Hello,

Our university robotics group studies machines that have more drives than freedoms and use the surplus to set their own stiffness. We need one laboratory rig, a planar parallel elastic mechanism. It is a flat network of links that moves level above the floor, with five freedoms and eight linear drives. We want one this year and no series.

The output point must trace a circle 30 mm across and bear a 1 kg test weight. Each drive gives 50 N continuously and runs at 20 mm/s. At 50 N it should yield by at least 10 mm, alike in push and pull and without slack, because we work out its force from that yield. When we push the output point aside and let go, it should return to within 2 mm. We need the pose of all the links as soon as the power comes on, without driving to a reference.

The room is dry, with a level concrete floor that we may not drill. The rig and its leads have 2.5 x 3.2 m. A camera gantry passes overhead, so nothing may stand higher than 200 mm. The whole may weigh 300 kg, and our hoist lifts 100 kg at a time. The supply for the drives is 24 V, with 50 W to spare.

A stop button or a mains failure must stop every drive within 2 mm, even if the computer hangs. Students must be able to take off any one drive from above and leave the others in place.

The maker is a small machine shop that works in ones and twos. Its steel sheet comes as 1,829 x 914 mm, and its deburring tumbler takes nothing longer than 250 mm.

Regards

**Design reasoning**

**Five freedoms from plates and pivots**

A single plate on a floor has three freedoms, so one platform with eight legs is not enough. Five bodies have fifteen, and five pivots take away ten, which leaves the five that I need. I could hinge five links into one chain, but then the first pivot carries everything. I split the net instead. Two triangles each turn on a fixed apex pivot. Between them an output link is pinned to a crossbar, and a rigid link ties one end of the crossbar to the floor. Eight legs close the loops between these bodies and the anchors.

The pin distances at rest are 504 to 540 mm. A leg of 475 mm with 100 mm of stroke therefore stands between 29 and 65 mm out. I lay the 30 mm circle from the rest position toward the apex pivots. If the triangles keep still, the right leg between triangle and crossbar shortens to 483 mm, and the near leg grows to about 560 mm. Both stay inside 475 to 575 mm.

**An elastic leg that fits the net**

Eight rigid drives on five freedoms would fight over every small stroke error, so each leg needs a spring in series. One coil fixed at both ends would work in push and pull, but its end fixings must have no slack. I use two preloaded coils of 1.95 N/mm, one on each side of a spool. Together they give 3.9 N/mm, so 50 N moves the spool 12.8 mm. Each coil is 74 mm free and 50.2 mm fitted, so after 20 mm of travel the slack one is still pressed by 3.8 mm. There a urethane buffer meets its stop. The controller stops the rig earlier, at 15 mm, so the usable force ends at about 58 N.

For the drive I take an 8 mm ball screw with a lead of 2 mm. 50 N asks 50 x 2 / 2π = 16 mN·m at the screw, or 1.1 mN·m at the motor behind a 14:1 head, before losses. The 24 V motor gives about 24 mN·m per ampere (24 V / 1,005 rad/s), so I allow 0.114 A for 50 N. The drivers limit the current to 0.2 A, which I take as 120 N, and that is the load case for the structure.

A motor in line with the screw would add its 100 mm to the leg. The shortest leg would then be 575 mm, longer than any pin distance in the net. So the motor lies under the screw, and three gears of 18, 22 and 18 teeth carry its turn up. The case reaches 60 mm below the leg's axis and clears the sheet by 21.6 mm.

Two angular-contact bearings, good for 1,040 N, take the screw's thrust. A square acetal carriage slides in the square housing tube and keeps the nut from turning. Urethane buffers stand 4 mm past each end of the stroke. I estimate about 800 N in them if a leg runs in at full speed and current.

**Holding on to an undrilled floor**

The apex anchors are loaded most. In the worst static balance the triangle's far leg and cross leg pull with 120 N each, while the other two push with 94 and 20 N. That sums to 103 N sideways and 219 N lengthways, or 242 N. Dead weights on a smooth sheet, at a friction of 0.2, would need 123 kg at each apex and 61 kg at each of the other four anchors. That is 490 kg, far over the limit.

Switchable magnetic bases grip with 800 N each, so a pair holds 2 x 800 x 0.2 = 320 N. They need steel under them, and the moving plates need a smooth floor as well. Three stock sheets, 6 mm thick, serve both. Each weighs 79 kg, within the hoist's 100 kg. Tape closes the two seams, and no caster reaches them.

Sliding pads under the plates would be simpler than casters. But the crossbar and output link weigh about 3.9 kg, and at a friction of 0.2 they would drag with 7.7 N. Against an estimated 1.8 N/mm at the output point that leaves an error of 4 mm. So eleven ball casters carry the plates. Each is levelled on its stud and locked with a jam nut.

**Legs in one plane, and a pose at power-up**

All legs lie at one level, 87.6 mm above the floor. The output link lies lower so that its pivot fits under the crossbar, and taller spacers make up the difference there and at the anchors. Every pivot pin is stainless steel, 6 mm thick, and pressed into its plate, from above at the two apexes and from below elsewhere. The inner rings of each bearing pair meet on a 1 mm shim, so the nut clamps the rings and not the balls.

Encoders on the motors alone lose their count when the power goes, and they don't see the springs. I put a 16-bit absolute encoder on each of the five pivots, which is one for each freedom. The pin distances follow from these angles, and a distance less the leg's stroke gives the yield of its springs. Each encoder stands on a bent bracket set by two dowels, because its coupling takes only 0.2 mm of offset.

**Making one of it**

For a single rig I avoid moulds and castings. The plates are 6061 aluminium, laser-cut, with pin and dowel holes reamed in a jig, since a laser edge is too rough for a press fit. The dark moving plates are all longer than 250 mm, so their edges are broken on the router. The anchor bars and apex plates are kept under that length and go in the tumbler. Each triangle is two plates on a splice plate, and the crossbar is a centre with two arms. Every lap has two dowels, one in a slot so that the spacing can't bind.

Housings and the link are sawn square tube with milled ends. Pins, rods, spring tubes and spools are turned. The motor cover, with its ledges, slots and cable lugs, is printed in ABS. Motors, screws, bearings, casters, encoders, magnetic bases and buffers are bought.

**Cables, stopping, assembly**

Each leg has a power and a signal cable, and each pivot encoder has one. They lead to thirteen plugs, with slack between the ties for the swing. A Hall switch beyond each end of the stroke holds up a relay in the motor line. The stop button or a mains failure cuts the relays' supply as well. If the relay drops, it shorts the motor, and no computer takes part. The model shows the limit boards still bare, without these parts. With a rotor of 12 g·cm² and 24 ohm the time constant is about 50 ms, so the unloaded leg's 22.9 mm/s dies out in 1.1 mm plus the relay's delay. I reckon 1.5 mm.

Sheets and anchors go down first. The triangles are closed on their apex plates on the bench, and then the output link, crossbar and rigid link go on. The legs are then laid over their pins, with every nut driven from above, and the cables' ties and plugs come last.

**Against the brief**

The control cabinet and the limit boards' parts are not yet in the model that follows, and I hold back the release until they are.

- Five freedoms, eight drives: met.
- 30 mm circle: met by geometry with relaxed springs, with 8 mm to spare on the tightest leg. A 50 N pull takes 12.8 mm there, so the triangles must then swing along.
- 1 kg at the output point: met. The point lies 43 mm beyond the line of its two casters, so the weight lifts the centre pivot by 9.81 x 43 / 117 = 3.6 N. The crossbar's plates, tipping about their near caster, hold it down with 26 x 47 / 140 = 8.7 N.
- 50 N continuous: met by calculation. 0.114 A gives 2.7 mN·m for the 1.1 asked before losses, and heats the motor with only 0.3 W.
- 20 mm/s: to be tested at 50 N. My motor constant takes 9,600 rpm as the free speed, which gives 9,600 / 14 / 60 x 2 = 22.86 mm/s. At 50 N, 0.114 A through 24 ohm takes 2.74 V, which leaves 22.86 x (24 - 2.74) / 24 = 20.2 mm/s. Driver and leads may drop only 0.26 V. Their loss must be worked out, and a faster motor chosen if it is more. A 16:1 gearhead would leave only about 18 mm/s.
- 10 mm yield at 50 N: met, 12.8 mm each way, without slack, as both coils stay pressed by 11 mm or more.
- Return within 2 mm: to be tested. I estimate 1 to 1.5 mm.
- Pose at power-up: met. The legs still have to be homed on their Hall switches.
- Stiffness set by software: to be tested. The coils are linear, so most of the range must come from control, whose law is still to be worked out.
- Undrilled floor: no holes, but the hold isn't shown until the friction under magnets and sheets is measured.
- 2.5 x 3.2 m: met as far as the plugs, about 2.0 x 2.85 m. The leads on to the cabinet must still be laid out.
- 200 mm height: met, 159 mm at the link's encoders.
- 300 kg: met without the cabinet, 268 kg by estimate, of which 236 kg are sheets. The cabinet may add 32 kg.
- 24 V, 50 W: met. Eight drivers at 0.2 A and eight limit boards at 25 mA take 43 W. The encoders have their own 5 V supply.
- Stop within 2 mm: missed until the limit boards' parts are laid out and the separate cabinet is designed, in which the stop button, its relay, the motor drivers and the supplies belong. Its layout, its mains wiring and the relay's drop-out time have to be worked out. The 1.5 mm must then be tested. There are no brakes, so gearhead friction must then hold the springs' force. If it can't at 58 N, the motors need brakes.
- One drive off from above: met, by two nuts and a plug, though on four of the legs cable ties must be cut.

The weak spots are mine. The apex magnets have a margin of only 1.3 and slip on an oily sheet. It must be degreased, and a third base added if a pair slips below 242 N. At peak force the near sheet is pushed with 2 x 120 x 0.87 = 209 N, which needs a friction of 0.27 on the concrete if the tape isn't counted. If the floor gives less, the sheets must be strapped together. And the leg between the triangles and the near leg can't run their whole stroke alone, because the others hold the net and the springs run onto their buffers.

design.py (build123d, millimetres) builds the pieces and their assembly, and ends with product, the parts list, where each made piece names the folder of its shop programs. Its other words: bodies: what moves as one, the first standing still; joins: how the copies of a body hold; joints: a tree, each at 0 in the pose drawn; stops: copies that meet at the end of a range; loops: pins that close a linkage; couples: gears, screws, belts and cables; springs: their two ends; cables: drawn only; order: each copy with the way it comes from, and how far; show: about six seconds of the product at work; yearly: how many are made in a year; spec: the ratings, loads, sizes and flows of such a product; drives: what moves each axis; tools: tool points with their payload. Part 1 of 3:

FILE: design.py
"""Planar parallel elastic mechanism: four plates on ball casters, one rigid link and eight
series-elastic legs, closed into a net with five freedoms. Five encoders read its pose."""

from collections import defaultdict
from math import acos, atan2, cos, degrees, dist, pi, radians, sin, tan

from build123d import *


# ---------------------------------------------------------------- shop sizes
LEAD_IN = 0.3
EDGE_BREAK = 0.4  # round both faces of the plates and sheets that are too large for the tumbler
PITCH = {3: 0.5, 4: 0.7, 5: 0.8, 6: 1.0, 8: 1.25}
CLEAR = {3: 3.4, 4: 4.5, 6: 6.6, 8: 9}
SINK = {3: 6.9, 4: 9.2}  # countersinks for ISO 10642
SLIP, PRESS = 0.02, 0.02  # play and interference of reamed and finely turned fits
TUBE_PLAY = 0.3  # of a spigot in the raw bore of a tube

# ---------------------------------------------------------------- floor and anchors
SHEET_L, SHEET_W, SHEETS = 1829, 914, 3
SHEET_T = 6  # takes a magnetic base's whole flux: an anchor grips with 2 x 800 N, 320 N sideways at a friction of 0.2
TAPE_W, TAPE_T = 50, 0.2
BASE_W, BASE_L, BASE_H, BASE_SPACING = 50, 58, 55, 200  # switchable magnetic base with an M8 top thread
BAR_L, BAR_W, BAR_T, BAR_OFFSET = 236, 36, 8, 25
APEX_L, APEX_W = 244, 50
CORNER = 2

# ---------------------------------------------------------------- pivots
# A pin is pressed into its plate up to the head. On it follow a spacer, the bearings or a rod end's ball, a second spacer and the nut.
PIN_D, PIN_HEAD, PIN_HEAD_H, PIN_TAIL = 6, 10, 4, 8.5
PIN_SEAT = PIN_D + 0.03  # in a reamed hole
NOSE_D, NOSE_H = 8, 1  # the step that bears on an inner ring alone
BEARING_OD, BEARING_W, FLANGE_D, FLANGE_T = 13, 5, 15, 1.1  # F686ZZ
RING_D = 8.2  # outside of an inner ring
# A pair's inner rings meet on a shim while its flanges still have 0.8 to spare, so that the nut never clamps through the balls.
SHIM_T, SEAT_L = 1, 8
SHIM_D, SHIM_WEB = 12.4, 0.5  # its web clears the outer rings and centres it in the seat within 0.35; a pin's tip picks up 0.75
BEARING_PAIR = 2 * BEARING_W + SHIM_T
BEARING_SEAT = BEARING_OD + SLIP  # the outer rings are bonded in
SPACER_D, SPACER_H = 12, 4
PIN_THREAD = SPACER_H + PIN_TAIL  # it runs out inside the second spacer, clear of the bearings
BALL_W, ROD_END_L = 9, 30  # M6 rod end
STUB_D, STUB_L, STUB_FLAT, FLAT_L = 4, 8, 1.5, 6  # turns an encoder's coupling, and lets the nut pass

# ---------------------------------------------------------------- heights
PLATE_T, SPLICE_T, CENTRE_T, TARGET_T = 5, 6, SEAT_L, 2
Z_BAR = SHEET_T + BASE_H
Z_BAR_TOP = Z_BAR + BAR_T
Z_PLATE = Z_BAR_TOP + FLANGE_T + SPACER_H
Z_TOP = Z_PLATE + PLATE_T
Z_OUTPUT = Z_TOP - FLANGE_T - SPACER_H - PLATE_T
Z_EYE = Z_TOP + SPACER_H  # underside of every eye's bearings and every rod end's ball
Z_LEG = Z_EYE + BALL_W / 2
EYE_RISE = FLANGE_T + (SEAT_L - BALL_W) / 2
OUTPUT_SPACER_H = Z_EYE - Z_OUTPUT - PLATE_T
ANCHOR_SPACER_H = Z_EYE - Z_BAR_TOP
PLATE_GRIP = PLATE_T + SPACER_H + BEARING_PAIR  # the plain length of a pin
OUTPUT_GRIP = PLATE_T + OUTPUT_SPACER_H + BALL_W
ANCHOR_GRIP = BAR_T + ANCHOR_SPACER_H + BEARING_PAIR

# ---------------------------------------------------------------- the net (right half; the left is its mirror image)
APEX, FAR_ANCHOR, NEAR_ANCHOR = (350, 915), (807, 1036), (787, -755)
FAR_TURN, NEAR_TURN, TRIANGLE_TURN = -110, 120, -23.5
LOBE, BOSS = 13, 16  # metal round a leg's pin, and round a measured pivot

# A triangle, measured from its inner pin along and across its near edge
T_APEX, T_CROSS, T_INNER, T_OUTER, T_FAR = (34, 452), (48, 194), (0, 0), (615, 0), (453, 219)
T_OUTLINE = [(0, 0), (615, 0), (623, 9), (460, 228), (41, 464), (20, 452), (36, 195), (-11, 3)]
SEAM_IN, SEAM_OUT, LAP = 265, 310, 50
SPLICE_SCREWS_IN, SPLICE_SCREWS_OUT = [(240, 35), (240, 240)], [(335, 35), (335, 240)]
SPLICE_DOWELS_IN, SPLICE_DOWELS_OUT = [(240, 75), (240, 175)], [(335, 75), (335, 175)]
T_CASTERS_IN, T_CASTERS_OUT = [(44, 42), (184, 323)], [(556, 44)]
T_SPARE_IN, T_SPARE_OUT = [(85, 58), (187, 49)], [(590, 20)]
SPARE_D, DOWEL_D, DOWEL_L = 5, 4, 10
DOWEL_SLOT = 1  # a lap's second dowel lies in a slot that is so much longer than wide, and points at the first

# The crossbar and the output link
CENTRE, BAR_UPPER, BAR_END = (0, -150), (408, -180), (540, -316)
CROSS_FAR, CROSS_NEAR, CENTRE_HALF, ARM_ROOT, CROSS_PEAK = -193, -308, 235, 115, -136
ARM_OUTLINE = [(ARM_ROOT, CROSS_NEAR), (525, CROSS_NEAR), (550, -308), (417, -171), (385, CROSS_FAR), (ARM_ROOT, CROSS_FAR)]
LAP_SCREWS, LAP_DOWELS = [(140, -207), (192, -207), (140, -286), (192, -286)], [(128, -246), (215, -246)]
ARM_CASTER, CENTRE_CASTER, ARM_SPARE = (360, -210), (0, -290), (476, -250)
OUTPUT_TIP, OUTPUT_CASTER, OUTPUT_SPARE = (319, 5), (207, -33), [(280, -3), (80, -108)]
TARGET, TARGET_D = (0, 10), 110

CASTER_H, CASTER_D, CASTER_BALL, POST_AF, POST_THREAD = 22, 24, 16, 14, 13
CASTER_STUD, CASTER_GAP = 14, 5  # a caster is levelled on its stud, by 2 each way, and locked by a jam nut
Z_POST = SHEET_T + CASTER_H + CASTER_GAP

# The rigid link and the encoders
EYE_R, EYE_W, EYE_REACH, EYE_GROOVE, EYE_SCREW, EYE_THREAD = 11, 28, 46, 1.5, 6.5, 11  # the same eye as on the legs
LINK_W, LINK_WALL, LINK_CAP, LINK_SPIGOT = 40, 2, 4, 28
LINK_L = dist(NEAR_ANCHOR, BAR_END)
LINK_TUBE_L = round(LINK_L - 2 * (EYE_REACH + LINK_CAP), 2)
ENCODER_D, ENCODER_H, ENCODER_PCD = 50, 30, 40
ENCODER_PILOT, ENCODER_SHAFT = 20, 10
COUPLING_D, COUPLING_L, COUPLING_GAP, HUB_SCREW = 14, 18, 1, 3.5  # takes 0.2 of offset and 2 degrees of tilt
BRACKET_W, LINK_BRACKET_W, BRACKET_T, BRACKET_R, BRACKET_RISE, LINK_BRACKET_RISE = 60, 50, 2, 2, 34, 19
BRACKET_HALF, BRACKET_FOOT, FOOT_SCREW, FOOT_SPACING = 32, 78, 62, 20
# Two dowels, the second in a slot, set each bracket's reamed pilot over its pivot; one more sets each of the link's eyes on its end
FOOT_DOWELS, LINK_FOOT_DOWELS, DOWEL_DEPTH = [(-44, 22), (-72, -22)], [(-55, 11.5), (-73, -11.5)], 7

# ---------------------------------------------------------------- a leg: stations along it from the eye's pin
STROKE, SHORTEST = 100, 475
HOUSING_W, HOUSING_WALL, CASE_DROP, END_BEVEL = 35, 2, 60, 1.5
HALF = HOUSING_W / 2
X_COVER, X_PLATE, X_TUBE, X_CAP, X_FRONT, X_CASE_END = EYE_REACH, 70, 76, 242, 245, 214
SPIGOT_W, SPIGOT_L, SPIGOT_R = HOUSING_W - 2 * HOUSING_WALL - TUBE_PLAY, 8, 4
COVER_FLOOR, POCKET_R, HEAD_BORE, HEAD_DEPTH = 5.5, 13, 6, 4
UPPER_SCREWS = [(-11, y) for y in (-11.5, 11.5)]  # down and across from the screw's axis
LOWER_SCREWS = [(54, y) for y in (-12.5, 12.5)]

# Motor, gears and ball screw
MODULE, DRIVE_TEETH, IDLER_TEETH, BACKLASH = 1, 18, 22, 0.1
IDLER_DROP = MODULE * (DRIVE_TEETH + IDLER_TEETH) / 2
MOTOR_DROP = 2 * IDLER_DROP
GEAR_L, GEAR_FACE, GEAR_HUB, GEAR_NOSE, GEAR_SCREW, SHAFT_FLAT = 11, 4, 14, 2, 8.5, 2.5
IDLER_L, IDLER_FACE, IDLER_HUB, IDLER_NOSE, IDLER_FLOAT = 18, 5, 12, 0.5, 0.25
MOTOR_D, MOTOR_L, MOTOR_PILOT, MOTOR_PCD, MOTOR_SHAFT, MOTOR_FLAT = 26, 100, 10, 20, 20, 10
MOTOR_RPM, GEARHEAD = 9600, 14
SCREW_D, SCREW_LEAD, X_SCREW_END, X_SCREW_TIP = 8, 2, 52.3, 220
KEY_AF, KEY_DEPTH = 2.5, 5  # a hexagon key holds the screw by its end while the lock nut takes 2 N m
THRUST_OD, THRUST_W = 17, 6  # two angular-contact bearings 706A, back to back, good for 1040 N of thrust
THRUST_SEAT = THRUST_OD + SLIP  # the outer rings are bonded in, between the gear plate's lip and the bearing cap
THRUST_LIP, SHOULDER_D = 1, 14  # lip and cap touch the outer rings alone
X_GEAR = X_PLATE + THRUST_LIP
X_THREAD = X_GEAR + 2 * THRUST_W
BEARING_CAP_D, BEARING_CAP_T, BEARING_CAP_BORE, BEARING_CAP_PCD, RELIEF = 30, 1.5, 9, 24, 0.5
X_BEARING_CAP = X_TUBE + SPIGOT_L + BEARING_CAP_T  # its front face
NUT_D, NUT_L, NUT_FLANGE, NUT_FLANGE_T, NUT_FLATS, NUT_PCD = 14, 12, 27, 4, 18, 21  # SFK0802 miniature ball nut
NUT_SEAT, NUT_GROOVE_W = NUT_D + SLIP, NUT_FLATS + 0.5

# The stroke's ends. A limit switch trips 1 mm past the stroke, the shorted motor stops in 1.5 mm, and a buffer stands 4 mm past it.
# A leg that is driven into a buffer at full speed and current (0.6 J and 120 N) squeezes it by about 3 mm, with 780 to 830 N
TRIP, OVERTRAVEL, END_BUFFER_L, REAR_BUFFER_D, FRONT_BUFFER_D, FRONT_BUFFER_BORE = 1, 4, 8, 15, 27, 19.5
X_REAR_BUFFER = X_BEARING_CAP - RELIEF

# Carriage and rod, as they stand at the shortest stroke
X_CARRIAGE = X_REAR_BUFFER + END_BUFFER_L + OVERTRAVEL
CARRIAGE_L = X_CAP - SPIGOT_L - OVERTRAVEL - END_BUFFER_L - STROKE - X_CARRIAGE
CARRIAGE_W, SOCKET_L, SOCKET_SCREW = HOUSING_W - 2 * HOUSING_WALL - 0.4, 8.5, 4
MAGNET_D, MAGNET_T, MAGNET_AT, MAGNET_SEAT = 5, 3, 4, 4.92  # north pole outward, captive over the housing's floor
ROD_D, ROD_BORE, ROD_PLAY, ROD_SPIGOT_L, CROSS_SCREW, X_SPRING_TUBE = 20, 10, 0.05, 28, 6, 260
BUSH_OD, BUSH_L, BUSH_OVERSIZE = 22, 10, 0.04  # steel-backed bush 20 x 22 x 10 for an H7 seat
X_ROD = X_CARRIAGE + CARRIAGE_L - SOCKET_L
ROD_L = X_SPRING_TUBE - X_ROD

# The spring stage: two preloaded, shot-peened coils of 1.95 N/mm on either side of a spool, with a buffer at each of its ends
TUBE_D, TUBE_L, TUBE_SEAT, TUBE_BORE, TUBE_LIP, LIP_BORE = 22, 158, 18, 17.5, 2, 7
GUIDE_OD, GUIDE_L, SHAFT_D = 12, 19, 6  # LM6, without seals that would drag
GUIDE_SEAT = GUIDE_OD + SLIP  # the bushings are bonded in
SPRING_TRAVEL, SPRING_OD, SPRING_WIRE, SPRING_COILS, SPRING_FREE = 20, 16, 1.6, 11.5, 74
COLLAR_D, COLLAR_L, SLEEVE_D, CROSS_PIN_D, CROSS_PIN_L = 16, 7, 12, 2, 14
BUFFER_D, BUFFER_L, BUFFER_GRIP = 11, 8, 0.2  # about 75 N/mm; the stage has room for 4 mm of squeeze
WASHER_BORE, WASHER_D, WASHER_T = 8.4, 16, 1.6  # seats the rear coil and stops the spool short of the bushing
SPRING_FLOOR = TUBE_L - GUIDE_L - TUBE_LIP
SPRING_ROOM = SPRING_FLOOR - ROD_SPIGOT_L - WASHER_T
SPRING_L = (SPRING_ROOM - COLLAR_L) / 2
SPOOL_L = SPRING_ROOM - 2 * (SPRING_TRAVEL + BUFFER_L)
X_ROD_END = X_SPRING_TUBE + ROD_SPIGOT_L
X_SPRING = X_ROD_END + WASHER_T
X_COLLAR = X_SPRING + SPRING_ROOM / 2
X_SHAFT = X_ROD_END - GUIDE_L - SPRING_TRAVEL
SHAFT_THREAD, SHAFT_ENGAGED = 14, 9
SHAFT_L = SHORTEST - ROD_END_L + SHAFT_ENGAGED - X_SHAFT

# The motor cover and the limit board under the housing
CASE_WALL, TONGUE_W, TONGUE_T, TONGUE_ACROSS, LEDGE, X_TONGUE_SCREW = 2, 10, 4, -7, 2, X_CAP - SPIGOT_L / 2
INSERT_D, INSERT_L, INSERT_BOSS = 4, 6, 8
BOARD_T, BOARD_GAP, BOARD_PLAY = 1.6, 0.3, 0.5  # the board is taped and screwed flat under the housing; the cover's ledges pass beneath its edges
BOARD_SCREWS = (-7, 7)  # across; they go through the housing's floor into the gear plate
X_BOARD, BOARD_L, BOARD_W = X_TUBE + BOARD_PLAY / 2, X_CASE_END - CASE_WALL - X_TUBE - BOARD_PLAY, HOUSING_W - 2 * CASE_WALL - BOARD_PLAY
X_MOTOR_END = X_TUBE + MOTOR_L
CABLE_SOCKET, MOTOR_SOCKET, MATED_H = (190, -4.5), (203, -7), 8  # station and across; both JST PH sockets face down, beyond the motor's end
HALL_REACH = 6.5  # a switch trips so far ahead of the magnet, within 0.8
X_HALL = (X_CARRIAGE + MAGNET_AT - TRIP - HALL_REACH, X_CARRIAGE + MAGNET_AT + STROKE + TRIP + HALL_REACH)
SOCKET_AT, SOCKET_SIZE = (0, 6), (5, 10, 6)  # the encoder's keyed socket on the motor's end

# Each cable leaves by a grommet in a slot of the cover's rim, and then lies in the cradle of a lug.
# A bar is screwed down on the lug, and squeezes the sheath by a quarter on the cradle's two ribs
POWER_CABLE, SIGNAL_CABLE, MOTOR_LEAD, CORE_D = 4.5, 3, 2, 1.2
GROMMET_WALL, GROMMET_LIP, GROMMET_RIM, GROMMET_PLAY = 1.25, 1.5, 1, 0.5
CLAMP_L, CLAMP_W, CLAMP_T, CLAMP_OUT, CLAMP_SCREW, CLAMP_LIFT = 18, 7, 5, 6, 5.5, 1.5
LUG_T, RIB_W, RIB_SPACING, SQUEEZE = 7, 1.2, 4, 0.25
X_INLET, SIGNAL_ACROSS = 92, HALF - CLAMP_L / 2
POWER_DROP = HALF + BOARD_T + POWER_CABLE / 2 + GROMMET_WALL + GROMMET_RIM
SIGNAL_DROP = HALF + CLAMP_LIFT + CLAMP_T + SIGNAL_CABLE / 2
LEDGE_START = X_INLET - X_TUBE + 2 * POWER_CABLE
MOUNT_W, MOUNT_T, SADDLE_W, SADDLE_H, TIE_W, TIE_T = 19, 1.5, 10, 3, 2.5, 1  # self-adhesive mount with its cable tie
PAIR_ASIDE, WRAP_L, WRAP_RISE = 2, 50, 5  # a leg's two cables lie so far to either side of their way, and carry a wrap of tape that binds them
PLUG_L, PLUG_W, PLUG_H = 45, 40, 16  # D-sub 15 with its hood

UP = (Align.CENTER, Align.CENTER, Align.MIN)
DOWN = (Align.CENTER, Align.CENTER, Align.MAX)
ALONG, FLIP, OVER = Rot(0, 90, 0), Rot(180, 0, 0), Rot(0, 180, 0)


def left(p):
    return (-p[0], *p[1:])


def both(points):
    return [q for p in points for q in (p, left(p))]


def heading(a, b):
    return degrees(atan2(b[1] - a[1], b[0] - a[0]))


def tap_drill(d):
    return d - PITCH[d]


def pilot_depth(d, thread):
    return thread + 3 * PITCH[d]


# ---------------------------------------------------------------- features shared by several pieces
def revolved(outline):
    """A turned body from its (radius, z) outline."""
    with BuildPart() as body:
        with BuildSketch(Plane.XZ):
            Polygon(*outline, align=None)
        revolve(axis=Axis.Z)
    return body.part


def reamed(d, length):
    """The room of a through bore from z = 0, with a lead-in at both mouths."""
    r = d / 2
    return revolved([(0, 0), (r + LEAD_IN, 0), (r, LEAD_IN), (r, length - LEAD_IN), (r + LEAD_IN, length), (0, length)])


def tapped(d, thread):
    """The room of a blind tapped hole that goes down from z = 0."""
    core, deep = tap_drill(d) / 2, pilot_depth(d, thread)
    return revolved([(0, 0), (0, -deep - 0.6 * core), (core, -deep), (core, -thread), (d / 2, -thread), (d / 2, 0)])


def dowel_hole(d):
    """The room of a blind reamed hole that goes down from z = 0."""
    r = d / 2
    return revolved([(0, 0), (0, -DOWEL_DEPTH - 0.6 * r), (r, -DOWEL_DEPTH), (r, -LEAD_IN), (r + LEAD_IN, 0)])


def countersunk(d, length):
    """The room of a countersunk screw's clearance hole that goes down from z = 0."""
    r, mouth = CLEAR[d] / 2, SINK[d] / 2
    return revolved([(0, 0), (0, -length), (r, -length), (r, r - mouth), (mouth, 0)])


def hexagon(across_flats, z0, z1):
    with BuildPart() as bar:
        with BuildSketch(Plane.XY.offset(z0)):
            RegularPolygon(across_flats / 2, 6, major_radius=False)
        extrude(amount=z1 - z0)
    return bar.part


def facing(origin, way):
    """A place whose z points out of a face."""
    return Plane(origin, z_dir=way).location


# ---------------------------------------------------------------- plates
# Each is an outline and rows of holes: (kind, diameter, centres); the kind is "clear", "ream", "tap", or "dowels" for a reamed hole and a slot.
def dowel_slot(first, second, width):
    with BuildSketch() as slot:
        with Locations(second):
            SlotCenterToCenter(DOWEL_SLOT, width, rotation=heading(first, second))
    return slot.sketch


def plate(outline, thickness, holes, edge_break=0):
    with BuildPart() as part:
        extrude(outline, amount=thickness, dir=(0, 0, 1))
        if edge_break:
            chamfer(part.faces().filter_by(Axis.Z).edges(), edge_break)
        for kind, d, centres in holes:
            if kind == "dowels":
                extrude(dowel_slot(*centres, d), amount=thickness, mode=Mode.SUBTRACT)
                centres = centres[:1]
            with Locations(*centres):
                if kind in ("ream", "dowels") or (kind == "tap" and edge_break):
                    add(reamed(d, thickness), mode=Mode.SUBTRACT)
                else:
                    Cylinder(d / 2, thickness, align=UP, mode=Mode.SUBTRACT)
    return part.part


def rounded_strip(length, width):
    with BuildSketch() as strip:
        RectangleRounded(length, width, CORNER)
    return strip.sketch


def spigot_outline(width):
    with BuildSketch() as outline:
        RectangleRounded(width, width, SPIGOT_R)
    return outline.sketch


def make_floor_sheet():
    return plate(rounded_strip(SHEET_L, SHEET_W), SHEET_T, [], EDGE_BREAK)


BASE_BOLTS = [(0, s * BASE_SPACING / 2) for s in (-1, 1)]
FOOT_HOLES = [(-FOOT_SCREW, s * FOOT_SPACING / 2) for s in (-1, 1)]
ANCHOR_BAR_HOLES = [("clear", CLEAR[8], BASE_BOLTS), ("ream", PIN_D, [(0, k * BAR_OFFSET) for k in (-1, 0, 1)])]
APEX_PLATE_HOLES = [("clear", CLEAR[8], BASE_BOLTS), ("ream", BEARING_SEAT, [(0, 0)]), ("ream", DOWEL_D - PRESS, FOOT_DOWELS), ("tap", 4, FOOT_HOLES)]


def anchor_bar_outline():
    return rounded_strip(BAR_W, BAR_L)


def make_anchor_bar():
    return plate(anchor_bar_outline(), BAR_T, ANCHOR_BAR_HOLES)


def apex_plate_outline():
    with BuildSketch() as outline:
        Rectangle(APEX_W, APEX_L)
        Rectangle(BRACKET_FOOT, BRACKET_W, align=(Align.MAX, Align.CENTER))  # seat of the encoder bracket
        fillet(outline.vertices(), CORNER)
    return outline.sketch


def make_apex_plate():
    return plate(apex_plate_outline(), BAR_T, APEX_PLATE_HOLES)


def triangle_outline(start, end):
    """The part of a triangle between two stations along its near edge."""
    with BuildSketch() as outline:
        Polygon(*T_OUTLINE, align=None)
        with Locations(T_CROSS, T_INNER, T_OUTER, T_FAR):
            Circle(LOBE)
        with Locations(T_APEX):
            Circle(BOSS)
        with Locations((start, 0)):
            Rectangle(end - start, 3 * T_APEX[1], align=(Align.MIN, Align.CENTER), mode=Mode.INTERSECT)
    return outline.sketch


INNER_PLATE_HOLES = [("ream", PIN_D, [T_APEX, T_CROSS, T_INNER]), ("dowels", DOWEL_D + SLIP, SPLICE_DOWELS_IN), ("clear", CLEAR[4], SPLICE_SCREWS_IN),
                     ("clear", CLEAR[6], T_CASTERS_IN), ("clear", SPARE_D, T_SPARE_IN)]
OUTER_PLATE_HOLES = [("ream", PIN_D, [T_OUTER, T_FAR]), ("dowels", DOWEL_D + SLIP, SPLICE_DOWELS_OUT), ("clear", CLEAR[4], SPLICE_SCREWS_OUT),
                     ("clear", CLEAR[6], T_CASTERS_OUT), ("clear", SPARE_D, T_SPARE_OUT)]
SPLICE_PLATE_HOLES = [("ream", DOWEL_D - PRESS, SPLICE_DOWELS_IN + SPLICE_DOWELS_OUT), ("tap", 4, SPLICE_SCREWS_IN + SPLICE_SCREWS_OUT)]


def inner_plate_outline():
    return triangle_outline(-2 * LOBE, SEAM_IN)


def outer_plate_outline():
    return triangle_outline(SEAM_OUT, T_OUTER[0] + 2 * LOBE)


def splice_plate_outline():
    return triangle_outline(SEAM_IN - LAP, SEAM_OUT + LAP)


def make_inner_plate():
    return plate(inner_plate_outline(), PLATE_T, INNER_PLATE_HOLES, EDGE_BREAK)


def make_outer_plate():
    return plate(outer_plate_outline(), PLATE_T, OUTER_PLATE_HOLES, EDGE_BREAK)


def make_splice_plate():
    return plate(splice_plate_outline(), SPLICE_T, SPLICE_PLATE_HOLES, EDGE_BREAK)


CENTRE_DOWELS, CENTRE_SCREWS = ([(-y, CENTRE[1] + x) for x, y in holes] for holes in (FOOT_DOWELS, FOOT_HOLES))  # under the encoder's bracket
CROSSBAR_CENTRE_HOLES = [("ream", BEARING_SEAT, [CENTRE]), ("ream", DOWEL_D - PRESS, both(LAP_DOWELS) + CENTRE_DOWELS), ("clear", CLEAR[6], [CENTRE_CASTER]),
                         ("tap", 4, both(LAP_SCREWS) + CENTRE_SCREWS)]
CROSSBAR_ARM_HOLES = [("ream", PIN_D, [BAR_UPPER, BAR_END]), ("dowels", DOWEL_D + SLIP, LAP_DOWELS), ("clear", CLEAR[4], LAP_SCREWS),
                      ("clear", CLEAR[6], [ARM_CASTER]), ("clear", SPARE_D, [ARM_SPARE])]
OUTPUT_LINK_HOLES = [("ream", PIN_D, [CENTRE, *both([OUTPUT_TIP])]), ("clear", CLEAR[6], both([OUTPUT_CASTER])), ("clear", SPARE_D, both(OUTPUT_SPARE))]


def crossbar_centre_outline():
    with BuildSketch() as outline:
        Polygon((0, CROSS_PEAK), (-CENTRE_HALF, CROSS_FAR), (-CENTRE_HALF, CROSS_NEAR), (CENTRE_HALF, CROSS_NEAR), (CENTRE_HALF, CROSS_FAR), align=None)
        fillet(outline.vertices(), CORNER)
    return outline.sketch


def make_crossbar_centre():
    return plate(crossbar_centre_outline(), CENTRE_T, CROSSBAR_CENTRE_HOLES, EDGE_BREAK)


def crossbar_arm_outline():
    with BuildSketch() as outline:
        Polygon(*ARM_OUTLINE, align=None)
        with Locations(BAR_UPPER, BAR_END):
            Circle(LOBE)
    return outline.sketch


def make_crossbar_arm():
    return plate(crossbar_arm_outline(), PLATE_T, CROSSBAR_ARM_HOLES, EDGE_BREAK)


def output_link_outline():
    with BuildSketch() as outline:
        Polygon(CENTRE, OUTPUT_TIP, left(OUTPUT_TIP), align=None)
        offset(amount=LOBE)
    return outline.sketch


def make_output_link():
    return plate(output_link_outline(), PLATE_T, OUTPUT_LINK_HOLES, EDGE_BREAK)


def make_target():
    with BuildPart() as disc:
        Cylinder(TARGET_D / 2, TARGET_T, align=UP)
    return disc.part


def bracket(width, rise, dowels):
    """A Z of sheet: its foot lies on z = 0 behind the pivot, its top carries the encoder."""
    web = -BRACKET_HALF
    with BuildPart() as part:
        with BuildSketch(Plane.XZ) as side:
            Polygon((-BRACKET_FOOT, 0), (web, 0), (web, rise), (BRACKET_HALF, rise), (BRACKET_HALF, rise + BRACKET_T),
                    (web - BRACKET_T, rise + BRACKET_T), (web - BRACKET_T, BRACKET_T), (-BRACKET_FOOT, BRACKET_T), align=None)
            for corner, radius in (((web, rise), BRACKET_R), ((web - BRACKET_T, BRACKET_T), BRACKET_R),
                                   ((web, 0), BRACKET_R + BRACKET_T), ((web - BRACKET_T, rise + BRACKET_T), BRACKET_R + BRACKET_T)):
                fillet(side.vertices().sort_by_distance(corner)[0], radius)
        extrude(amount=width / 2, both=True)
        fillet(part.edges().filter_by(Axis.Z).filter_by(lambda e: e.length < 2 * BRACKET_T), CORNER)
        for d, centres in ((CLEAR[3], ENCODER_SCREWS), (CLEAR[4], FOOT_HOLES)):
            with Locations(*centres):
                Cylinder(d / 2, 2 * rise, align=UP, mode=Mode.SUBTRACT)
        for d, centre in ((ENCODER_PILOT, (0, 0, rise)), (DOWEL_D, dowels[0])):
            with Locations(centre):
                add(reamed(d + SLIP, BRACKET_T), mode=Mode.SUBTRACT)
        extrude(dowel_slot(*dowels, DOWEL_D + SLIP), amount=BRACKET_T, mode=Mode.SUBTRACT)
    return part.part


ENCODER_SCREWS = [(ENCODER_PCD / 2 * cos(radians(a)), ENCODER_PCD / 2 * sin(radians(a))) for a in (0, 120, 240)]
BRACKETS = {"Encoder bracket": (BRACKET_W, BRACKET_RISE, FOOT_DOWELS), "Link bracket": (LINK_BRACKET_W, LINK_BRACKET_RISE, LINK_FOOT_DOWELS)}


def make_encoder_bracket():
    return bracket(*BRACKETS["Encoder bracket"])


def make_link_bracket():
    return bracket(*BRACKETS["Link bracket"])


# ---------------------------------------------------------------- pins, spacers and posts
def flat(z0, z1, across=SHAFT_FLAT):
    """What a set screw's flat takes from a shaft."""
    with BuildPart() as cut:
        with Locations((0, across, z0)):
            Box(PIN_D, PIN_D, z1 - z0, align=(Align.CENTER, Align.MIN, Align.MIN))
    return cut.part


def stub():
    r = STUB_D / 2
    with BuildPart() as part:
        add(revolved([(0, 0), (r, 0), (r, STUB_L - LEAD_IN), (r - LEAD_IN, STUB_L), (0, STUB_L)]))
        add(flat(STUB_L - FLAT_L, STUB_L, STUB_FLAT), mode=Mode.SUBTRACT)
    return part.part


def pin(plate_t, grip, stub_on=None):
    """A pin that hangs from its hexagon head at z = 0: press seat, journal and M6 thread. A stub on its "head" or "tail" turns an encoder."""
    r, seat, tip = (PIN_D - SLIP) / 2, plate_t - LEAD_IN, -grip - PIN_THREAD
    with BuildPart() as part:
        add(revolved([(0, tip), (r - 0.7, tip), (r, tip + 0.7), (r, -seat), (PIN_SEAT / 2, LEAD_IN - seat), (PIN_SEAT / 2, 0), (0, 0)]))
        add(hexagon(PIN_HEAD, 0, PIN_HEAD_H))
        if stub_on:
            with Locations({"head": Pos(0, 0, PIN_HEAD_H), "tail": Pos(0, 0, tip) * OVER}[stub_on]):
                add(stub())
    return part.part


PINS = {  # the thickness of its plate, its plain length, and where its stub is
    "Pivot pin": (PLATE_T, PLATE_GRIP, None), "Output pin": (PLATE_T, OUTPUT_GRIP, None), "Anchor pin": (BAR_T, ANCHOR_GRIP, None),
    "Encoder shaft": (PLATE_T, PLATE_GRIP, "tail"), "Foot shaft": (BAR_T, ANCHOR_GRIP, "tail"), "Apex shaft": (PLATE_T, PLATE_GRIP, "head"),
}


def make_pivot_pin():
    return pin(*PINS["Pivot pin"])


def make_output_pin():
    return pin(*PINS["Output pin"])


def make_anchor_pin():
    return pin(*PINS["Anchor pin"])


def make_encoder_shaft():
    return pin(*PINS["Encoder shaft"])


def make_foot_shaft():
    return pin(*PINS["Foot shaft"])


def make_apex_shaft():
    return pin(*PINS["Apex shaft"])


RUNNING_BORE = PIN_D + 0.1


def spacer(height):
    r = RUNNING_BORE / 2
    return revolved([(r, 0), (SPACER_D / 2 - LEAD_IN, 0), (SPACER_D / 2, LEAD_IN), (SPACER_D / 2, height - NOSE_H), (NOSE_D / 2, height - NOSE_H), (NOSE_D / 2, height), (r, height)])


def make_spacer():
    return spacer(SPACER_H)


def make_output_spacer():
    return spacer(OUTPUT_SPACER_H)


def make_anchor_spacer():
    return spacer(ANCHOR_SPACER_H)


def make_bearing_shim():
    with BuildPart() as shim:
        Cylinder(NOSE_D / 2, SHIM_T, align=UP)
        with Locations((0, 0, SHIM_T / 2)):
            Cylinder(SHIM_D / 2, SHIM_WEB)
        Cylinder(RUNNING_BORE / 2, SHIM_T, align=UP, mode=Mode.SUBTRACT)
    return shim.part


POST_L, OUTPUT_POST_L, CENTRE_POST_L = (round(z - Z_POST) for z in (Z_PLATE, Z_OUTPUT, Z_TOP))


def post(length):
    with BuildPart() as part:
        add(hexagon(POST_AF, 0, length))
        with Locations(Pos(0, 0, length), Rot(180, 0, 0)):
            add(tapped(6, POST_THREAD), mode=Mode.SUBTRACT)
    return part.part


def make_caster_post():
    return post(POST_L)


def make_output_post():
    return post(OUTPUT_POST_L)


def make_centre_post():
    return post(CENTRE_POST_L)


# ---------------------------------------------------------------- the rigid link
def square_tube(width, wall, length):
    with BuildPart() as tube:
        with BuildSketch():
            RectangleRounded(width, width, CORNER)
            Rectangle(width - 2 * wall, width - 2 * wall, mode=Mode.SUBTRACT)
        extrude(amount=length)
    return tube.part


LINK_SCREW = FOOT_SCREW - EYE_REACH - LINK_CAP
LINK_SIDE_DROP = 9  # each end is bonded into the tube and held by a screw of its own from either side
LINK_SPIGOT_W, LINK_THREAD = LINK_W - 2 * LINK_WALL - TUBE_PLAY, 9


def link_holes(width, z):
    """Mouth and outward way of the screw holes at one end: two on top for the encoder's bracket, and one in each side."""
    return [((-width / 2, y, z), (-1, 0, 0)) for _, y in FOOT_HOLES] + [((LINK_SIDE_DROP, s * width / 2, z), (0, s, 0)) for s in (1, -1)]


def link_dowels(width, pivot, inward=1):
    """The same for the bracket's dowels, which pass through the tube's wall into the end; the pivot stands at z = pivot."""
    return [((-width / 2, -inward * y, pivot - inward * x), (-1, 0, 0)) for x, y in LINK_FOOT_DOWELS]


LINK_TUBE_HOLES = [*link_holes(LINK_W, LINK_SCREW), *link_holes(LINK_W, LINK_TUBE_L - LINK_SCREW),
                   *link_dowels(LINK_W, -EYE_REACH - LINK_CAP), *link_dowels(LINK_W, LINK_TUBE_L + EYE_REACH + LINK_CAP, -1)]
LINK_END_HOLES = link_holes(LINK_SPIGOT_W, LINK_CAP + LINK_SCREW)
LINK_END_DOWELS = [*link_dowels(LINK_SPIGOT_W, -EYE_REACH), ((-EYE_RISE, 0, EYE_GROOVE), (0, 0, -1))]
EYE_SCREWS = [(-EYE_RISE, s * EYE_SCREW) for s in (-1, 1)]
EYE_GROOVE_W = SEAT_L + 0.1


def make_link_tube():
    with BuildPart() as tube:
        add(square_tube(LINK_W, LINK_WALL, LINK_TUBE_L))
        with Locations(*[facing(*hole) for hole in LINK_TUBE_HOLES]):
            Cylinder(CLEAR[4] / 2, LINK_WALL + 1, align=DOWN, mode=Mode.SUBTRACT)
    return tube.part


def make_link_end():
    """A cap with a groove for an eye, and a spigot that points along +z into the tube."""
    with BuildPart() as end:
        extrude(rounded_strip(LINK_W, LINK_W), amount=LINK_CAP)
        extrude(Pos(0, 0, LINK_CAP) * spigot_outline(LINK_SPIGOT_W), amount=LINK_SPIGOT)
        chamfer(end.faces().sort_by(Axis.Z)[-1].edges(), LEAD_IN)
        with Locations((-EYE_RISE, 0)):
            Box(EYE_GROOVE_W, LINK_W, EYE_GROOVE, align=UP, mode=Mode.SUBTRACT)
        with Locations(*EYE_SCREWS):
            Cylinder(CLEAR[4] / 2, LINK_CAP + LINK_SPIGOT, align=UP, mode=Mode.SUBTRACT)
        with Locations(*[facing(*hole) for hole in LINK_END_HOLES]):
            add(tapped(4, LINK_THREAD), mode=Mode.SUBTRACT)
        with Locations(*[facing(*hole) for hole in LINK_END_DOWELS]):
            add(dowel_hole(DOWEL_D - PRESS), mode=Mode.SUBTRACT)
    return end.part


# ---------------------------------------------------------------- a leg's pieces: z runs along the leg, x points down
TUBE_SCREW = SPIGOT_L / 2
HOUSING_L = X_CAP - X_TUBE
HOUSING_SIDE_HOLES = (TUBE_SCREW, HOUSING_L - TUBE_SCREW)
HOUSING_FLOOR_HOLES = [(TONGUE_ACROSS, X_TONGUE_SCREW - X_TUBE), *((y, TUBE_SCREW) for y in BOARD_SCREWS)]
MOTOR_SCREWS = [(MOTOR_DROP, s * MOTOR_PCD / 2) for s in (-1, 1)]
BEARING_CAP_SCREWS, BEARING_CAP_THREAD, BOARD_THREAD = [(s * BEARING_CAP_PCD / 2, 0) for s in (-1, 1)], 8, 5.5
GEAR_PLATE_T, GEAR_COVER_T, CAP_T = X_TUBE - X_PLATE, X_PLATE - X_COVER, X_FRONT - X_CAP


def make_housing_tube():
    with BuildPart() as tube:
        add(square_tube(HOUSING_W, HOUSING_WALL, HOUSING_L))
        with Locations(*[facing((0, 0, z), (0, 1, 0)) for z in HOUSING_SIDE_HOLES]):
            Cylinder(CLEAR[3] / 2, HOUSING_W, mode=Mode.SUBTRACT)
        with Locations(*[facing((HALF, y, z), (1, 0, 0)) for y, z in HOUSING_FLOOR_HOLES]):
            Cylinder(CLEAR[3] / 2, HOUSING_WALL, align=DOWN, mode=Mode.SUBTRACT)
    return tube.part


def gear_case_outline():
    with BuildSketch() as outline:
        with Locations(((CASE_DROP - HALF) / 2, 0)):
            RectangleRounded(CASE_DROP + HALF, HOUSING_W, CORNER)
    return outline.sketch


def make_gear_plate():
    top = GEAR_PLATE_T + SPIGOT_L
    with BuildPart() as part:
        extrude(gear_case_outline(), amount=GEAR_PLATE_T)
        extrude(Pos(0, 0, GEAR_PLATE_T) * spigot_outline(SPIGOT_W), amount=SPIGOT_L)
        chamfer(part.faces().sort_by(Axis.Z)[-1].edges(), LEAD_IN)
        Cylinder(SHOULDER_D / 2, top, align=UP, mode=Mode.SUBTRACT)
        with Locations((0, 0, top)):
            Cylinder(THRUST_SEAT / 2, top - THRUST_LIP, align=DOWN, mode=Mode.SUBTRACT)
            Cone(THRUST_SEAT / 2, THRUST_SEAT / 2 + LEAD_IN, LEAD_IN, align=DOWN, mode=Mode.SUBTRACT)
        with Locations(*[(*p, top) for p in BEARING_CAP_SCREWS]):
            add(tapped(3, BEARING_CAP_THREAD), mode=Mode.SUBTRACT)
        for x, d in ((IDLER_DROP, PIN_D - PRESS), (MOTOR_DROP, MOTOR_PILOT)):
            with Locations((x, 0)):
                add(reamed(d, GEAR_PLATE_T), mode=Mode.SUBTRACT)
        with Locations(*[Pos(*p) * Rot(180, 0, 0) for p in MOTOR_SCREWS]):
            add(countersunk(3, GEAR_PLATE_T), mode=Mode.SUBTRACT)
        with Locations(*LOWER_SCREWS):
            Cylinder(CLEAR[3] / 2, top, align=UP, mode=Mode.SUBTRACT)
        with Locations(*UPPER_SCREWS):
            Cylinder(3 / 2, top, align=UP, mode=Mode.SUBTRACT)  # M3
        with Locations(facing((0, 0, GEAR_PLATE_T + TUBE_SCREW), (0, 1, 0))):
            Cylinder(3 / 2, SPIGOT_W, mode=Mode.SUBTRACT)  # M3
        with Locations(*[facing((SPIGOT_W / 2, y, GEAR_PLATE_T + TUBE_SCREW), (1, 0, 0)) for y in BOARD_SCREWS]):
            add(tapped(3, BOARD_THREAD), mode=Mode.SUBTRACT)
    return part.part


BEARING_CAP_L, BEARING_CAP_PILOT, BUFFER_SEAT = X_BEARING_CAP - X_THREAD, THRUST_OD - 0.1, REAR_BUFFER_D + 0.2


def make_bearing_cap():
    """Its pilot bears on the front outer ring, and its pocket seats the rear buffer."""
    with BuildPart() as cap:
        Cylinder(BEARING_CAP_PILOT / 2, BEARING_CAP_L, align=UP)
        chamfer(cap.faces().sort_by(Axis.Z)[0].edges(), LEAD_IN)
        with Locations((0, 0, BEARING_CAP_L)):
            Cylinder(BEARING_CAP_D / 2, BEARING_CAP_T, align=DOWN)
            Cylinder(BUFFER_SEAT / 2, RELIEF, align=DOWN, mode=Mode.SUBTRACT)
        Cylinder(SHOULDER_D / 2, RELIEF, align=UP, mode=Mode.SUBTRACT)
        Cylinder(BEARING_CAP_BORE / 2, BEARING_CAP_L, align=UP, mode=Mode.SUBTRACT)
        with Locations(*BEARING_CAP_SCREWS):
            Cylinder(CLEAR[3] / 2, BEARING_CAP_L, align=UP, mode=Mode.SUBTRACT)
    return cap.part


def make_gear_cover():
    with BuildPart() as part:
        extrude(gear_case_outline(), amount=GEAR_COVER_T)
        chamfer(part.faces().sort_by(Axis.Z)[0].edges(), END_BEVEL)
        with BuildSketch(Plane.XY.offset(COVER_FLOOR)):
            with Locations((IDLER_DROP, 0)):
                SlotCenterToCenter(MOTOR_DROP, 2 * POCKET_R)
        extrude(amount=GEAR_COVER_T, mode=Mode.SUBTRACT)
        with Locations((-EYE_RISE, 0)):
            Box(EYE_GROOVE_W, HOUSING_W, EYE_GROOVE, align=UP, mode=Mode.SUBTRACT)
        with Locations((IDLER_DROP, 0)):
            add(reamed(PIN_D + SLIP, COVER_FLOOR), mode=Mode.SUBTRACT)
        with Locations(*[(*p, COVER_FLOOR) for p in EYE_SCREWS]):
            add(countersunk(4, COVER_FLOOR), mode=Mode.SUBTRACT)
        with Locations(*UPPER_SCREWS, *LOWER_SCREWS):
            Cylinder(CLEAR[3] / 2, GEAR_COVER_T, align=UP, mode=Mode.SUBTRACT)
            Cylinder(HEAD_BORE / 2, HEAD_DEPTH, align=UP, mode=Mode.SUBTRACT)
    return part.part


EYE_L = EYE_REACH + EYE_GROOVE


def eye_outline():
    with BuildSketch() as outline:
        Circle(EYE_R)
        Polygon((0, -EYE_R), (EYE_L, -EYE_W / 2), (EYE_L, EYE_W / 2), (0, EYE_R), align=None)
    return outline.sketch


def make_eye():
    with BuildPart() as part:
        extrude(eye_outline(), amount=SEAT_L)
        add(reamed(BEARING_SEAT, SEAT_L), mode=Mode.SUBTRACT)
        with Locations(*[facing((EYE_L, y, SEAT_L / 2), (1, 0, 0)) for _, y in EYE_SCREWS]):
            add(tapped(4, EYE_THREAD), mode=Mode.SUBTRACT)
        with Locations(facing((EYE_L, 0, SEAT_L / 2), (1, 0, 0))):
            add(dowel_hole(DOWEL_D + SLIP), mode=Mode.SUBTRACT)
    return part.part


CAP_SCREWS = [(0, (0, 1, 0)), (0, (0, -1, 0)), (TONGUE_ACROSS, (1, 0, 0))]  # across and way: two through the housing's sides, one through the motor cover's tongue


def make_front_cap():
    with BuildPart() as part:
        extrude(spigot_outline(SPIGOT_W), amount=SPIGOT_L)
        chamfer(part.faces().sort_by(Axis.Z)[0].edges(), LEAD_IN)
        extrude(Pos(0, 0, SPIGOT_L) * rounded_strip(HOUSING_W, HOUSING_W), amount=CAP_T)
        chamfer(part.faces().sort_by(Axis.Z)[-1].edges(), END_BEVEL)
        add(reamed(BUSH_OD, SPIGOT_L + CAP_T), mode=Mode.SUBTRACT)
        with Locations(*[facing((0, y, TUBE_SCREW), side) for y, side in CAP_SCREWS]):
            Cylinder(3 / 2, SPIGOT_W / 2, align=UP, mode=Mode.SUBTRACT)  # M3
    return part.part


EXITS = {  # each cable's plane on the inside of the cover's wall, with x up and z outward
    POWER_CABLE: Plane((POWER_DROP, HALF - CASE_WALL, X_INLET - X_TUBE), x_dir=(-1, 0, 0), z_dir=(0, 1, 0)),
    SIGNAL_CABLE: Plane((SIGNAL_DROP, SIGNAL_ACROSS, X_CASE_END - CASE_WALL - X_TUBE), x_dir=(-1, 0, 0), z_dir=(0, 0, 1)),
}
CLAMPS = {d: plane.location * Pos(d / 2, 0, CASE_WALL + CLAMP_OUT) * ALONG for d, plane in EXITS.items()}  # the middle of each lug's top
CLAMP_SCREWS = [(0, s * CLAMP_SCREW) for s in (-1, 1)]
TONGUE_HOLE = ((HALF, TONGUE_ACROSS, X_TONGUE_SCREW - X_TUBE), (1, 0, 0))


def cable_slot(width):
    """A slot that is open toward +x, round a cable at the origin."""
    with BuildSketch() as slot:
        Circle(width / 2)
        Rectangle(CASE_DROP - HALF, width, align=(Align.MIN, Align.CENTER))
    return slot.sketch


def lug(cable):
    """In the plane of its cable's exit: a window right through it for the grommet's lip, then the cradle with its ribs."""
    middle = CASE_WALL + CLAMP_OUT
    with BuildPart() as part:
        with BuildSketch(Plane.XY.offset(CASE_WALL)):
            with Locations((cable / 2, 0)):
                Rectangle(LUG_T, CLAMP_L, align=(Align.MAX, Align.CENTER))
        extrude(amount=CLAMP_OUT + CLAMP_W / 2)
        fillet(part.edges().filter_by(Axis.X).group_by(Axis.Z)[-1], CORNER)
        extrude(cable_slot(cable), amount=middle + CLAMP_W, mode=Mode.SUBTRACT)
        with Locations(*[(-cable / 2, 0, middle + s * RIB_SPACING / 2) for s in (-1, 1)]):
            Box(2 * SQUEEZE * cable, cable + 1, RIB_W)
        Box(2 * LUG_T, cable + 2 * (GROMMET_WALL + GROMMET_RIM) + GROMMET_PLAY, CASE_WALL + GROMMET_LIP + GROMMET_PLAY, align=UP, mode=Mode.SUBTRACT)
        with Locations(*[facing((0, y, middle), (1, 0, 0)) for _, y in CLAMP_SCREWS]):
            Cylinder(CLEAR[3] / 2, 2 * LUG_T, mode=Mode.SUBTRACT)
    return part.part


CABLE_CLAMP_HOLES = [("tap", 3, CLAMP_SCREWS)]


def cable_clamp_outline():
    return rounded_strip(CLAMP_W, CLAMP_L)


def make_cable_clamp():
    return plate(cable_clamp_outline(), CLAMP_T, CABLE_CLAMP_HOLES)


def make_motor_cover():
    """A trough that goes on from below, over the motor, the board and their plugged cables; its tongue is screwed to the front cap."""
    length, depth = X_CASE_END - X_TUBE, CASE_DROP - HALF
    inside, ledge = HALF - CASE_WALL, HALF + BOARD_GAP + BOARD_T
    lying = (Align.MIN, Align.CENTER, Align.MIN)
    with BuildPart() as cover:
        with Locations((HALF, 0)):
            Box(depth, HOUSING_W, length, align=lying)
            chamfer(cover.edges().group_by(Axis.X)[-1].filter_by(Axis.Z), 1)
            with Locations((0, TONGUE_ACROSS)):
                Box(TONGUE_T, TONGUE_W, HOUSING_L, align=lying)
            Box(depth - CASE_WALL, 2 * inside, length - CASE_WALL, align=lying, mode=Mode.SUBTRACT)
        with BuildSketch(Plane.XY.offset(LEDGE_START)):
            Polygon((ledge, inside), (ledge, inside - LEDGE), (ledge + 1, inside - LEDGE), (ledge + 1 + LEDGE, inside), align=None)
            mirror(about=Plane.XZ)
        extrude(amount=length - LEDGE_START, dir=(0, 0, 1))
        with BuildSketch():
            with Locations(*LOWER_SCREWS):
                Rectangle(INSERT_BOSS + 1, INSERT_BOSS)
            with Locations((MOTOR_DROP, 0)):
                Circle(MOTOR_D / 2 + 1, mode=Mode.SUBTRACT)
        extrude(amount=INSERT_L + 4)
        with Locations(*LOWER_SCREWS):
            Cylinder(INSERT_D / 2, INSERT_L + 1.5, align=UP, mode=Mode.SUBTRACT)
        for cable_d, plane in EXITS.items():
            extrude(plane * cable_slot(cable_d + 2 * GROMMET_WALL), amount=CASE_WALL, mode=Mode.SUBTRACT)
            with Locations(plane):
                add(lug(cable_d))
        with Locations(facing(*TONGUE_HOLE)):
            Cylinder(CLEAR[3] / 2, TONGUE_T, align=UP, mode=Mode.SUBTRACT)
    return cover.part


BOARD_HOLE, BOARD_HOLES = 3.2, [(X_TUBE + TUBE_SCREW - X_BOARD, y) for y in BOARD_SCREWS]


def make_limit_board():
    with BuildPart() as board:
        Box(BOARD_L, BOARD_W, BOARD_T, align=(Align.MIN, Align.CENTER, Align.MIN))
        with Locations(*BOARD_HOLES):
            Cylinder(BOARD_HOLE / 2, BOARD_T, align=UP, mode=Mode.SUBTRACT)
    return board.part


def gear_outline(teeth):
    """Involute teeth of 20 degrees, the first of them on +x."""
    pitch = MODULE * teeth / 2
    base, root, tip = pitch * cos(radians(20)), pitch - 1.25 * MODULE, pitch + MODULE
    involute = lambda r: tan(acos(min(base / r, 1))) - acos(min(base / r, 1))
    half = lambda r: (pi * MODULE / 2 - BACKLASH) / (2 * pitch) + involute(pitch) - involute(r)
    at = lambda r, a: (r * cos(a), r * sin(a))
    flank = [(root, half(base) + 0.2 * MODULE / root), *((r, half(r)) for r in (root + 0.3 * MODULE, base + 0.1 * MODULE, pitch, pitch + MODULE / 2, tip))]
    step = 2 * pi / teeth
    with BuildSketch() as outline:
        with BuildLine():
            for a in (k * step for k in range(teeth)):
                Spline(*[at(r, a - h) for r, h in flank])
                ThreePointArc(at(tip, a - half(tip)), at(tip, a), at(tip, a + half(tip)))
                Spline(*[at(r, a + h) for r, h in flank])
                ThreePointArc(at(root, a + flank[0][1]), at(root, a + step / 2), at(root, a + step - flank[0][1]))
        make_face()
    return outline.sketch

def make_drive_gear():
    with BuildPart() as gear:
        extrude(gear_outline(DRIVE_TEETH).moved(Pos(0, 0, GEAR_NOSE)), amount=GEAR_FACE, dir=(0, 0, 1))
        Cylinder(NOSE_D / 2, GEAR_NOSE, align=UP)
        with Locations((0, 0, GEAR_NOSE)):
            Cylinder(GEAR_HUB / 2, GEAR_L - GEAR_NOSE, align=UP)
        Cylinder((PIN_D + SLIP) / 2, GEAR_L, align=UP, mode=Mode.SUBTRACT)
        with Locations(facing((0, 0, GEAR_SCREW), (0, 1, 0))):
            Cylinder(3 / 2, GEAR_HUB, align=UP, mode=Mode.SUBTRACT)  # M3
    return gear.part


def make_idler_gear():
    with BuildPart() as gear:
        extrude(gear_outline(IDLER_TEETH).moved(Pos(0, 0, IDLER_NOSE)), amount=IDLER_FACE, dir=(0, 0, 1))
        Cylinder(IDLER_HUB / 2, IDLER_L, align=UP)
        add(reamed(RUNNING_BORE, IDLER_L), mode=Mode.SUBTRACT)
    return gear.part


NUT_SCREWS = [(0, s * NUT_PCD / 2) for s in (-1, 1)]
NUT_THREAD, CARRIAGE_SCREW = 7, CARRIAGE_L - SOCKET_L + SOCKET_SCREW


def make_carriage():
    with BuildPart() as part:
        extrude(spigot_outline(CARRIAGE_W), amount=CARRIAGE_L)
        chamfer(part.faces().sort_by(Axis.Z)[-1].edges(), LEAD_IN)
        Box(NUT_GROOVE_W, CARRIAGE_W, NUT_FLANGE_T, align=UP, mode=Mode.SUBTRACT)
        with Locations((0, 0, NUT_FLANGE_T)):
            add(reamed(NUT_SEAT, CARRIAGE_L), mode=Mode.SUBTRACT)
        with Locations((0, 0, CARRIAGE_L)):
            Cylinder(ROD_D / 2, SOCKET_L, align=DOWN, mode=Mode.SUBTRACT)
            Cone(ROD_D / 2, ROD_D / 2 + LEAD_IN, LEAD_IN, align=DOWN, mode=Mode.SUBTRACT)
        with Locations(*[Pos(*p, NUT_FLANGE_T) * FLIP for p in NUT_SCREWS]):
            add(tapped(3, NUT_THREAD), mode=Mode.SUBTRACT)
        with Locations(*[facing((0, s * CARRIAGE_W / 2, CARRIAGE_SCREW), (0, s, 0)) for s in (-1, 1)]):
            add(countersunk(3, CARRIAGE_W / 2), mode=Mode.SUBTRACT)
        with Locations(facing((CARRIAGE_W / 2, 0, MAGNET_AT), (1, 0, 0))):
            Cylinder(MAGNET_SEAT / 2, MAGNET_T, align=DOWN, mode=Mode.SUBTRACT)
    return part.part


ROD_SCREWS = [(3, SOCKET_SCREW), (4, ROD_L + CROSS_SCREW)]  # thread and station of the screws from either side


def make_rod():
    r, seat, end = (ROD_D - ROD_PLAY) / 2, (TUBE_SEAT - ROD_PLAY) / 2, ROD_L + ROD_SPIGOT_L
    with BuildPart() as rod:
        add(revolved([(ROD_BORE / 2, 0), (r - 0.5, 0), (r, 0.5), (r, ROD_L), (seat, ROD_L), (seat, end - 0.5), (seat - 0.5, end),
                      (GUIDE_SEAT / 2 + LEAD_IN, end), (GUIDE_SEAT / 2, end - LEAD_IN), (GUIDE_SEAT / 2, end - GUIDE_L), (ROD_BORE / 2, end - GUIDE_L)]))
        for d, z in ROD_SCREWS:
            with Locations(facing((0, 0, z), (0, 1, 0))):
                Cylinder(d / 2, ROD_D, mode=Mode.SUBTRACT)
    return rod.part


def make_spring_tube():
    r, floor = TUBE_D / 2, SPRING_FLOOR
    with BuildPart() as tube:
        add(revolved([(TUBE_SEAT / 2 + 0.5, 0), (r - LEAD_IN, 0), (r, LEAD_IN), (r, TUBE_L - 1), (r - 1, TUBE_L), (GUIDE_SEAT / 2 + LEAD_IN, TUBE_L),
                      (GUIDE_SEAT / 2, TUBE_L - LEAD_IN), (GUIDE_SEAT / 2, floor + TUBE_LIP), (LIP_BORE / 2, floor + TUBE_LIP), (LIP_BORE / 2, floor),
                      (TUBE_BORE / 2, floor), (TUBE_BORE / 2, ROD_SPIGOT_L + 1), (TUBE_SEAT / 2, ROD_SPIGOT_L + 1), (TUBE_SEAT / 2, 0.5)]))
        with Locations(facing((0, 0, CROSS_SCREW), (0, 1, 0))):
            Cylinder(CLEAR[4] / 2, TUBE_D, mode=Mode.SUBTRACT)
    return tube.part


def make_spool():
    with BuildPart() as spool:
        Cylinder(SLEEVE_D / 2, SPOOL_L)
        chamfer(spool.edges().filter_by(GeomType.CIRCLE), 0.5)
        Cylinder(COLLAR_D / 2, COLLAR_L)
        Cylinder(RUNNING_BORE / 2, SPOOL_L, mode=Mode.SUBTRACT)
        Cylinder((CROSS_PIN_D - PRESS) / 2, COLLAR_D, rotation=(90, 0, 0), mode=Mode.SUBTRACT)
    return spool.part


def make_spring_shaft():
    with BuildPart() as shaft:
        Cylinder(SHAFT_D / 2, SHAFT_L, align=UP)
        chamfer(shaft.edges().filter_by(GeomType.CIRCLE), 0.7)
        with Locations(facing((0, 0, X_COLLAR - X_SHAFT), (0, 1, 0))):
            Cylinder((CROSS_PIN_D + SLIP) / 2, 2 * SHAFT_D, mode=Mode.SUBTRACT)
    return shaft.part


def sleeve(bore, outside, length):
    with BuildPart() as part:
        Cylinder(outside / 2, length, align=UP)
        Cylinder(bore / 2, length, align=UP, mode=Mode.SUBTRACT)
    return part.part


def make_coil_spring():
    return sleeve(SPRING_OD - 2 * SPRING_WIRE, SPRING_OD, SPRING_L)


# ---------------------------------------------------------------- bought parts
def socket_screw(d, length, head, key, depth):
    """head: its (radius, z) outline from the shank to the axis."""
    with BuildPart() as screw:
        add(revolved([(0, -length), (0.38 * d, -length), (d / 2, 0.12 * d - length), *head]))
        add(hexagon(key, head[-1][1] - depth, head[-1][1]), mode=Mode.SUBTRACT)
    return screw.part


def make_cap_screw(d, length):
    r, key = {3: (2.75, 2.5), 4: (3.5, 3), 8: (6.5, 6)}[d]
    return socket_screw(d, length, [(d / 2, 0), (r, 0), (r, 0.9 * d), (0.9 * r, d), (0, d)], key, 0.55 * d)


def make_button_screw(d, length):
    r, high, key = {3: (2.85, 1.65, 2), 4: (3.8, 2.2, 2.5), 6: (5.25, 3.3, 4)}[d]
    return socket_screw(d, length, [(d / 2, 0), (r, 0), (r, 0.15 * high), (0.8 * r, 0.65 * high), (0.5 * r, high), (0, high)], key, 0.6 * high)


def make_countersunk_screw(d, length):
    return socket_screw(d, length, [(d / 2, -0.62 * d), (1.12 * d, 0), (0, 0)], {3: 2, 4: 2.5}[d], 0.4 * d)


def make_set_screw(d, length):
    return socket_screw(d, length, [(d / 2, 0), (0, 0)], d / 2, d / 2)


def make_nut(d, height, collar=0):
    flats = {5: 8, 6: 10}[d]
    with BuildPart() as nut:
        add(hexagon(flats, 0, height))
        Cylinder(0.47 * flats, height + collar, align=UP)
        Cylinder(d / 2, height + collar, align=UP, mode=Mode.SUBTRACT)
    return nut.part


def make_dowel(d, length):
    with BuildPart() as dowel:
        Cylinder(d / 2, length, align=UP)
        chamfer(dowel.edges().filter_by(GeomType.CIRCLE), d / 10)
    return dowel.part


def make_insert():
    with BuildPart() as insert:
        Cylinder(INSERT_D / 2, INSERT_L, align=DOWN)
        Cylinder(3 / 2, INSERT_L, align=DOWN, mode=Mode.SUBTRACT)
    return insert.part


def make_magnet():
    with BuildPart() as magnet:
        Cylinder(MAGNET_D / 2, MAGNET_T, align=UP)
    return magnet.part


def make_grommet(cable):
    """It fills a wall from z = 0 outward, and keeps the sheath off its edges."""
    r, groove, top = cable / 2, cable / 2 + GROMMET_WALL, CASE_WALL + GROMMET_LIP
    rim = groove + GROMMET_RIM
    return revolved([(r, -GROMMET_LIP), (rim, -GROMMET_LIP), (rim, 0), (groove, 0), (groove, CASE_WALL), (rim, CASE_WALL), (rim, top), (r, top)])


def make_inner_ring(width):
    return sleeve(PIN_D, RING_D, width)


RING_BORE = RING_D + 0.1


def make_outer_ring():
    bore, outside, flange = RING_BORE / 2, BEARING_OD / 2, FLANGE_D / 2
    return revolved([(bore, 0), (flange, 0), (flange, FLANGE_T), (outside, FLANGE_T), (outside, BEARING_W), (bore, BEARING_W)])


TIE_RISE = SADDLE_H + TIE_T + POWER_CABLE / 2  # of the cables' axes over a mount's seat
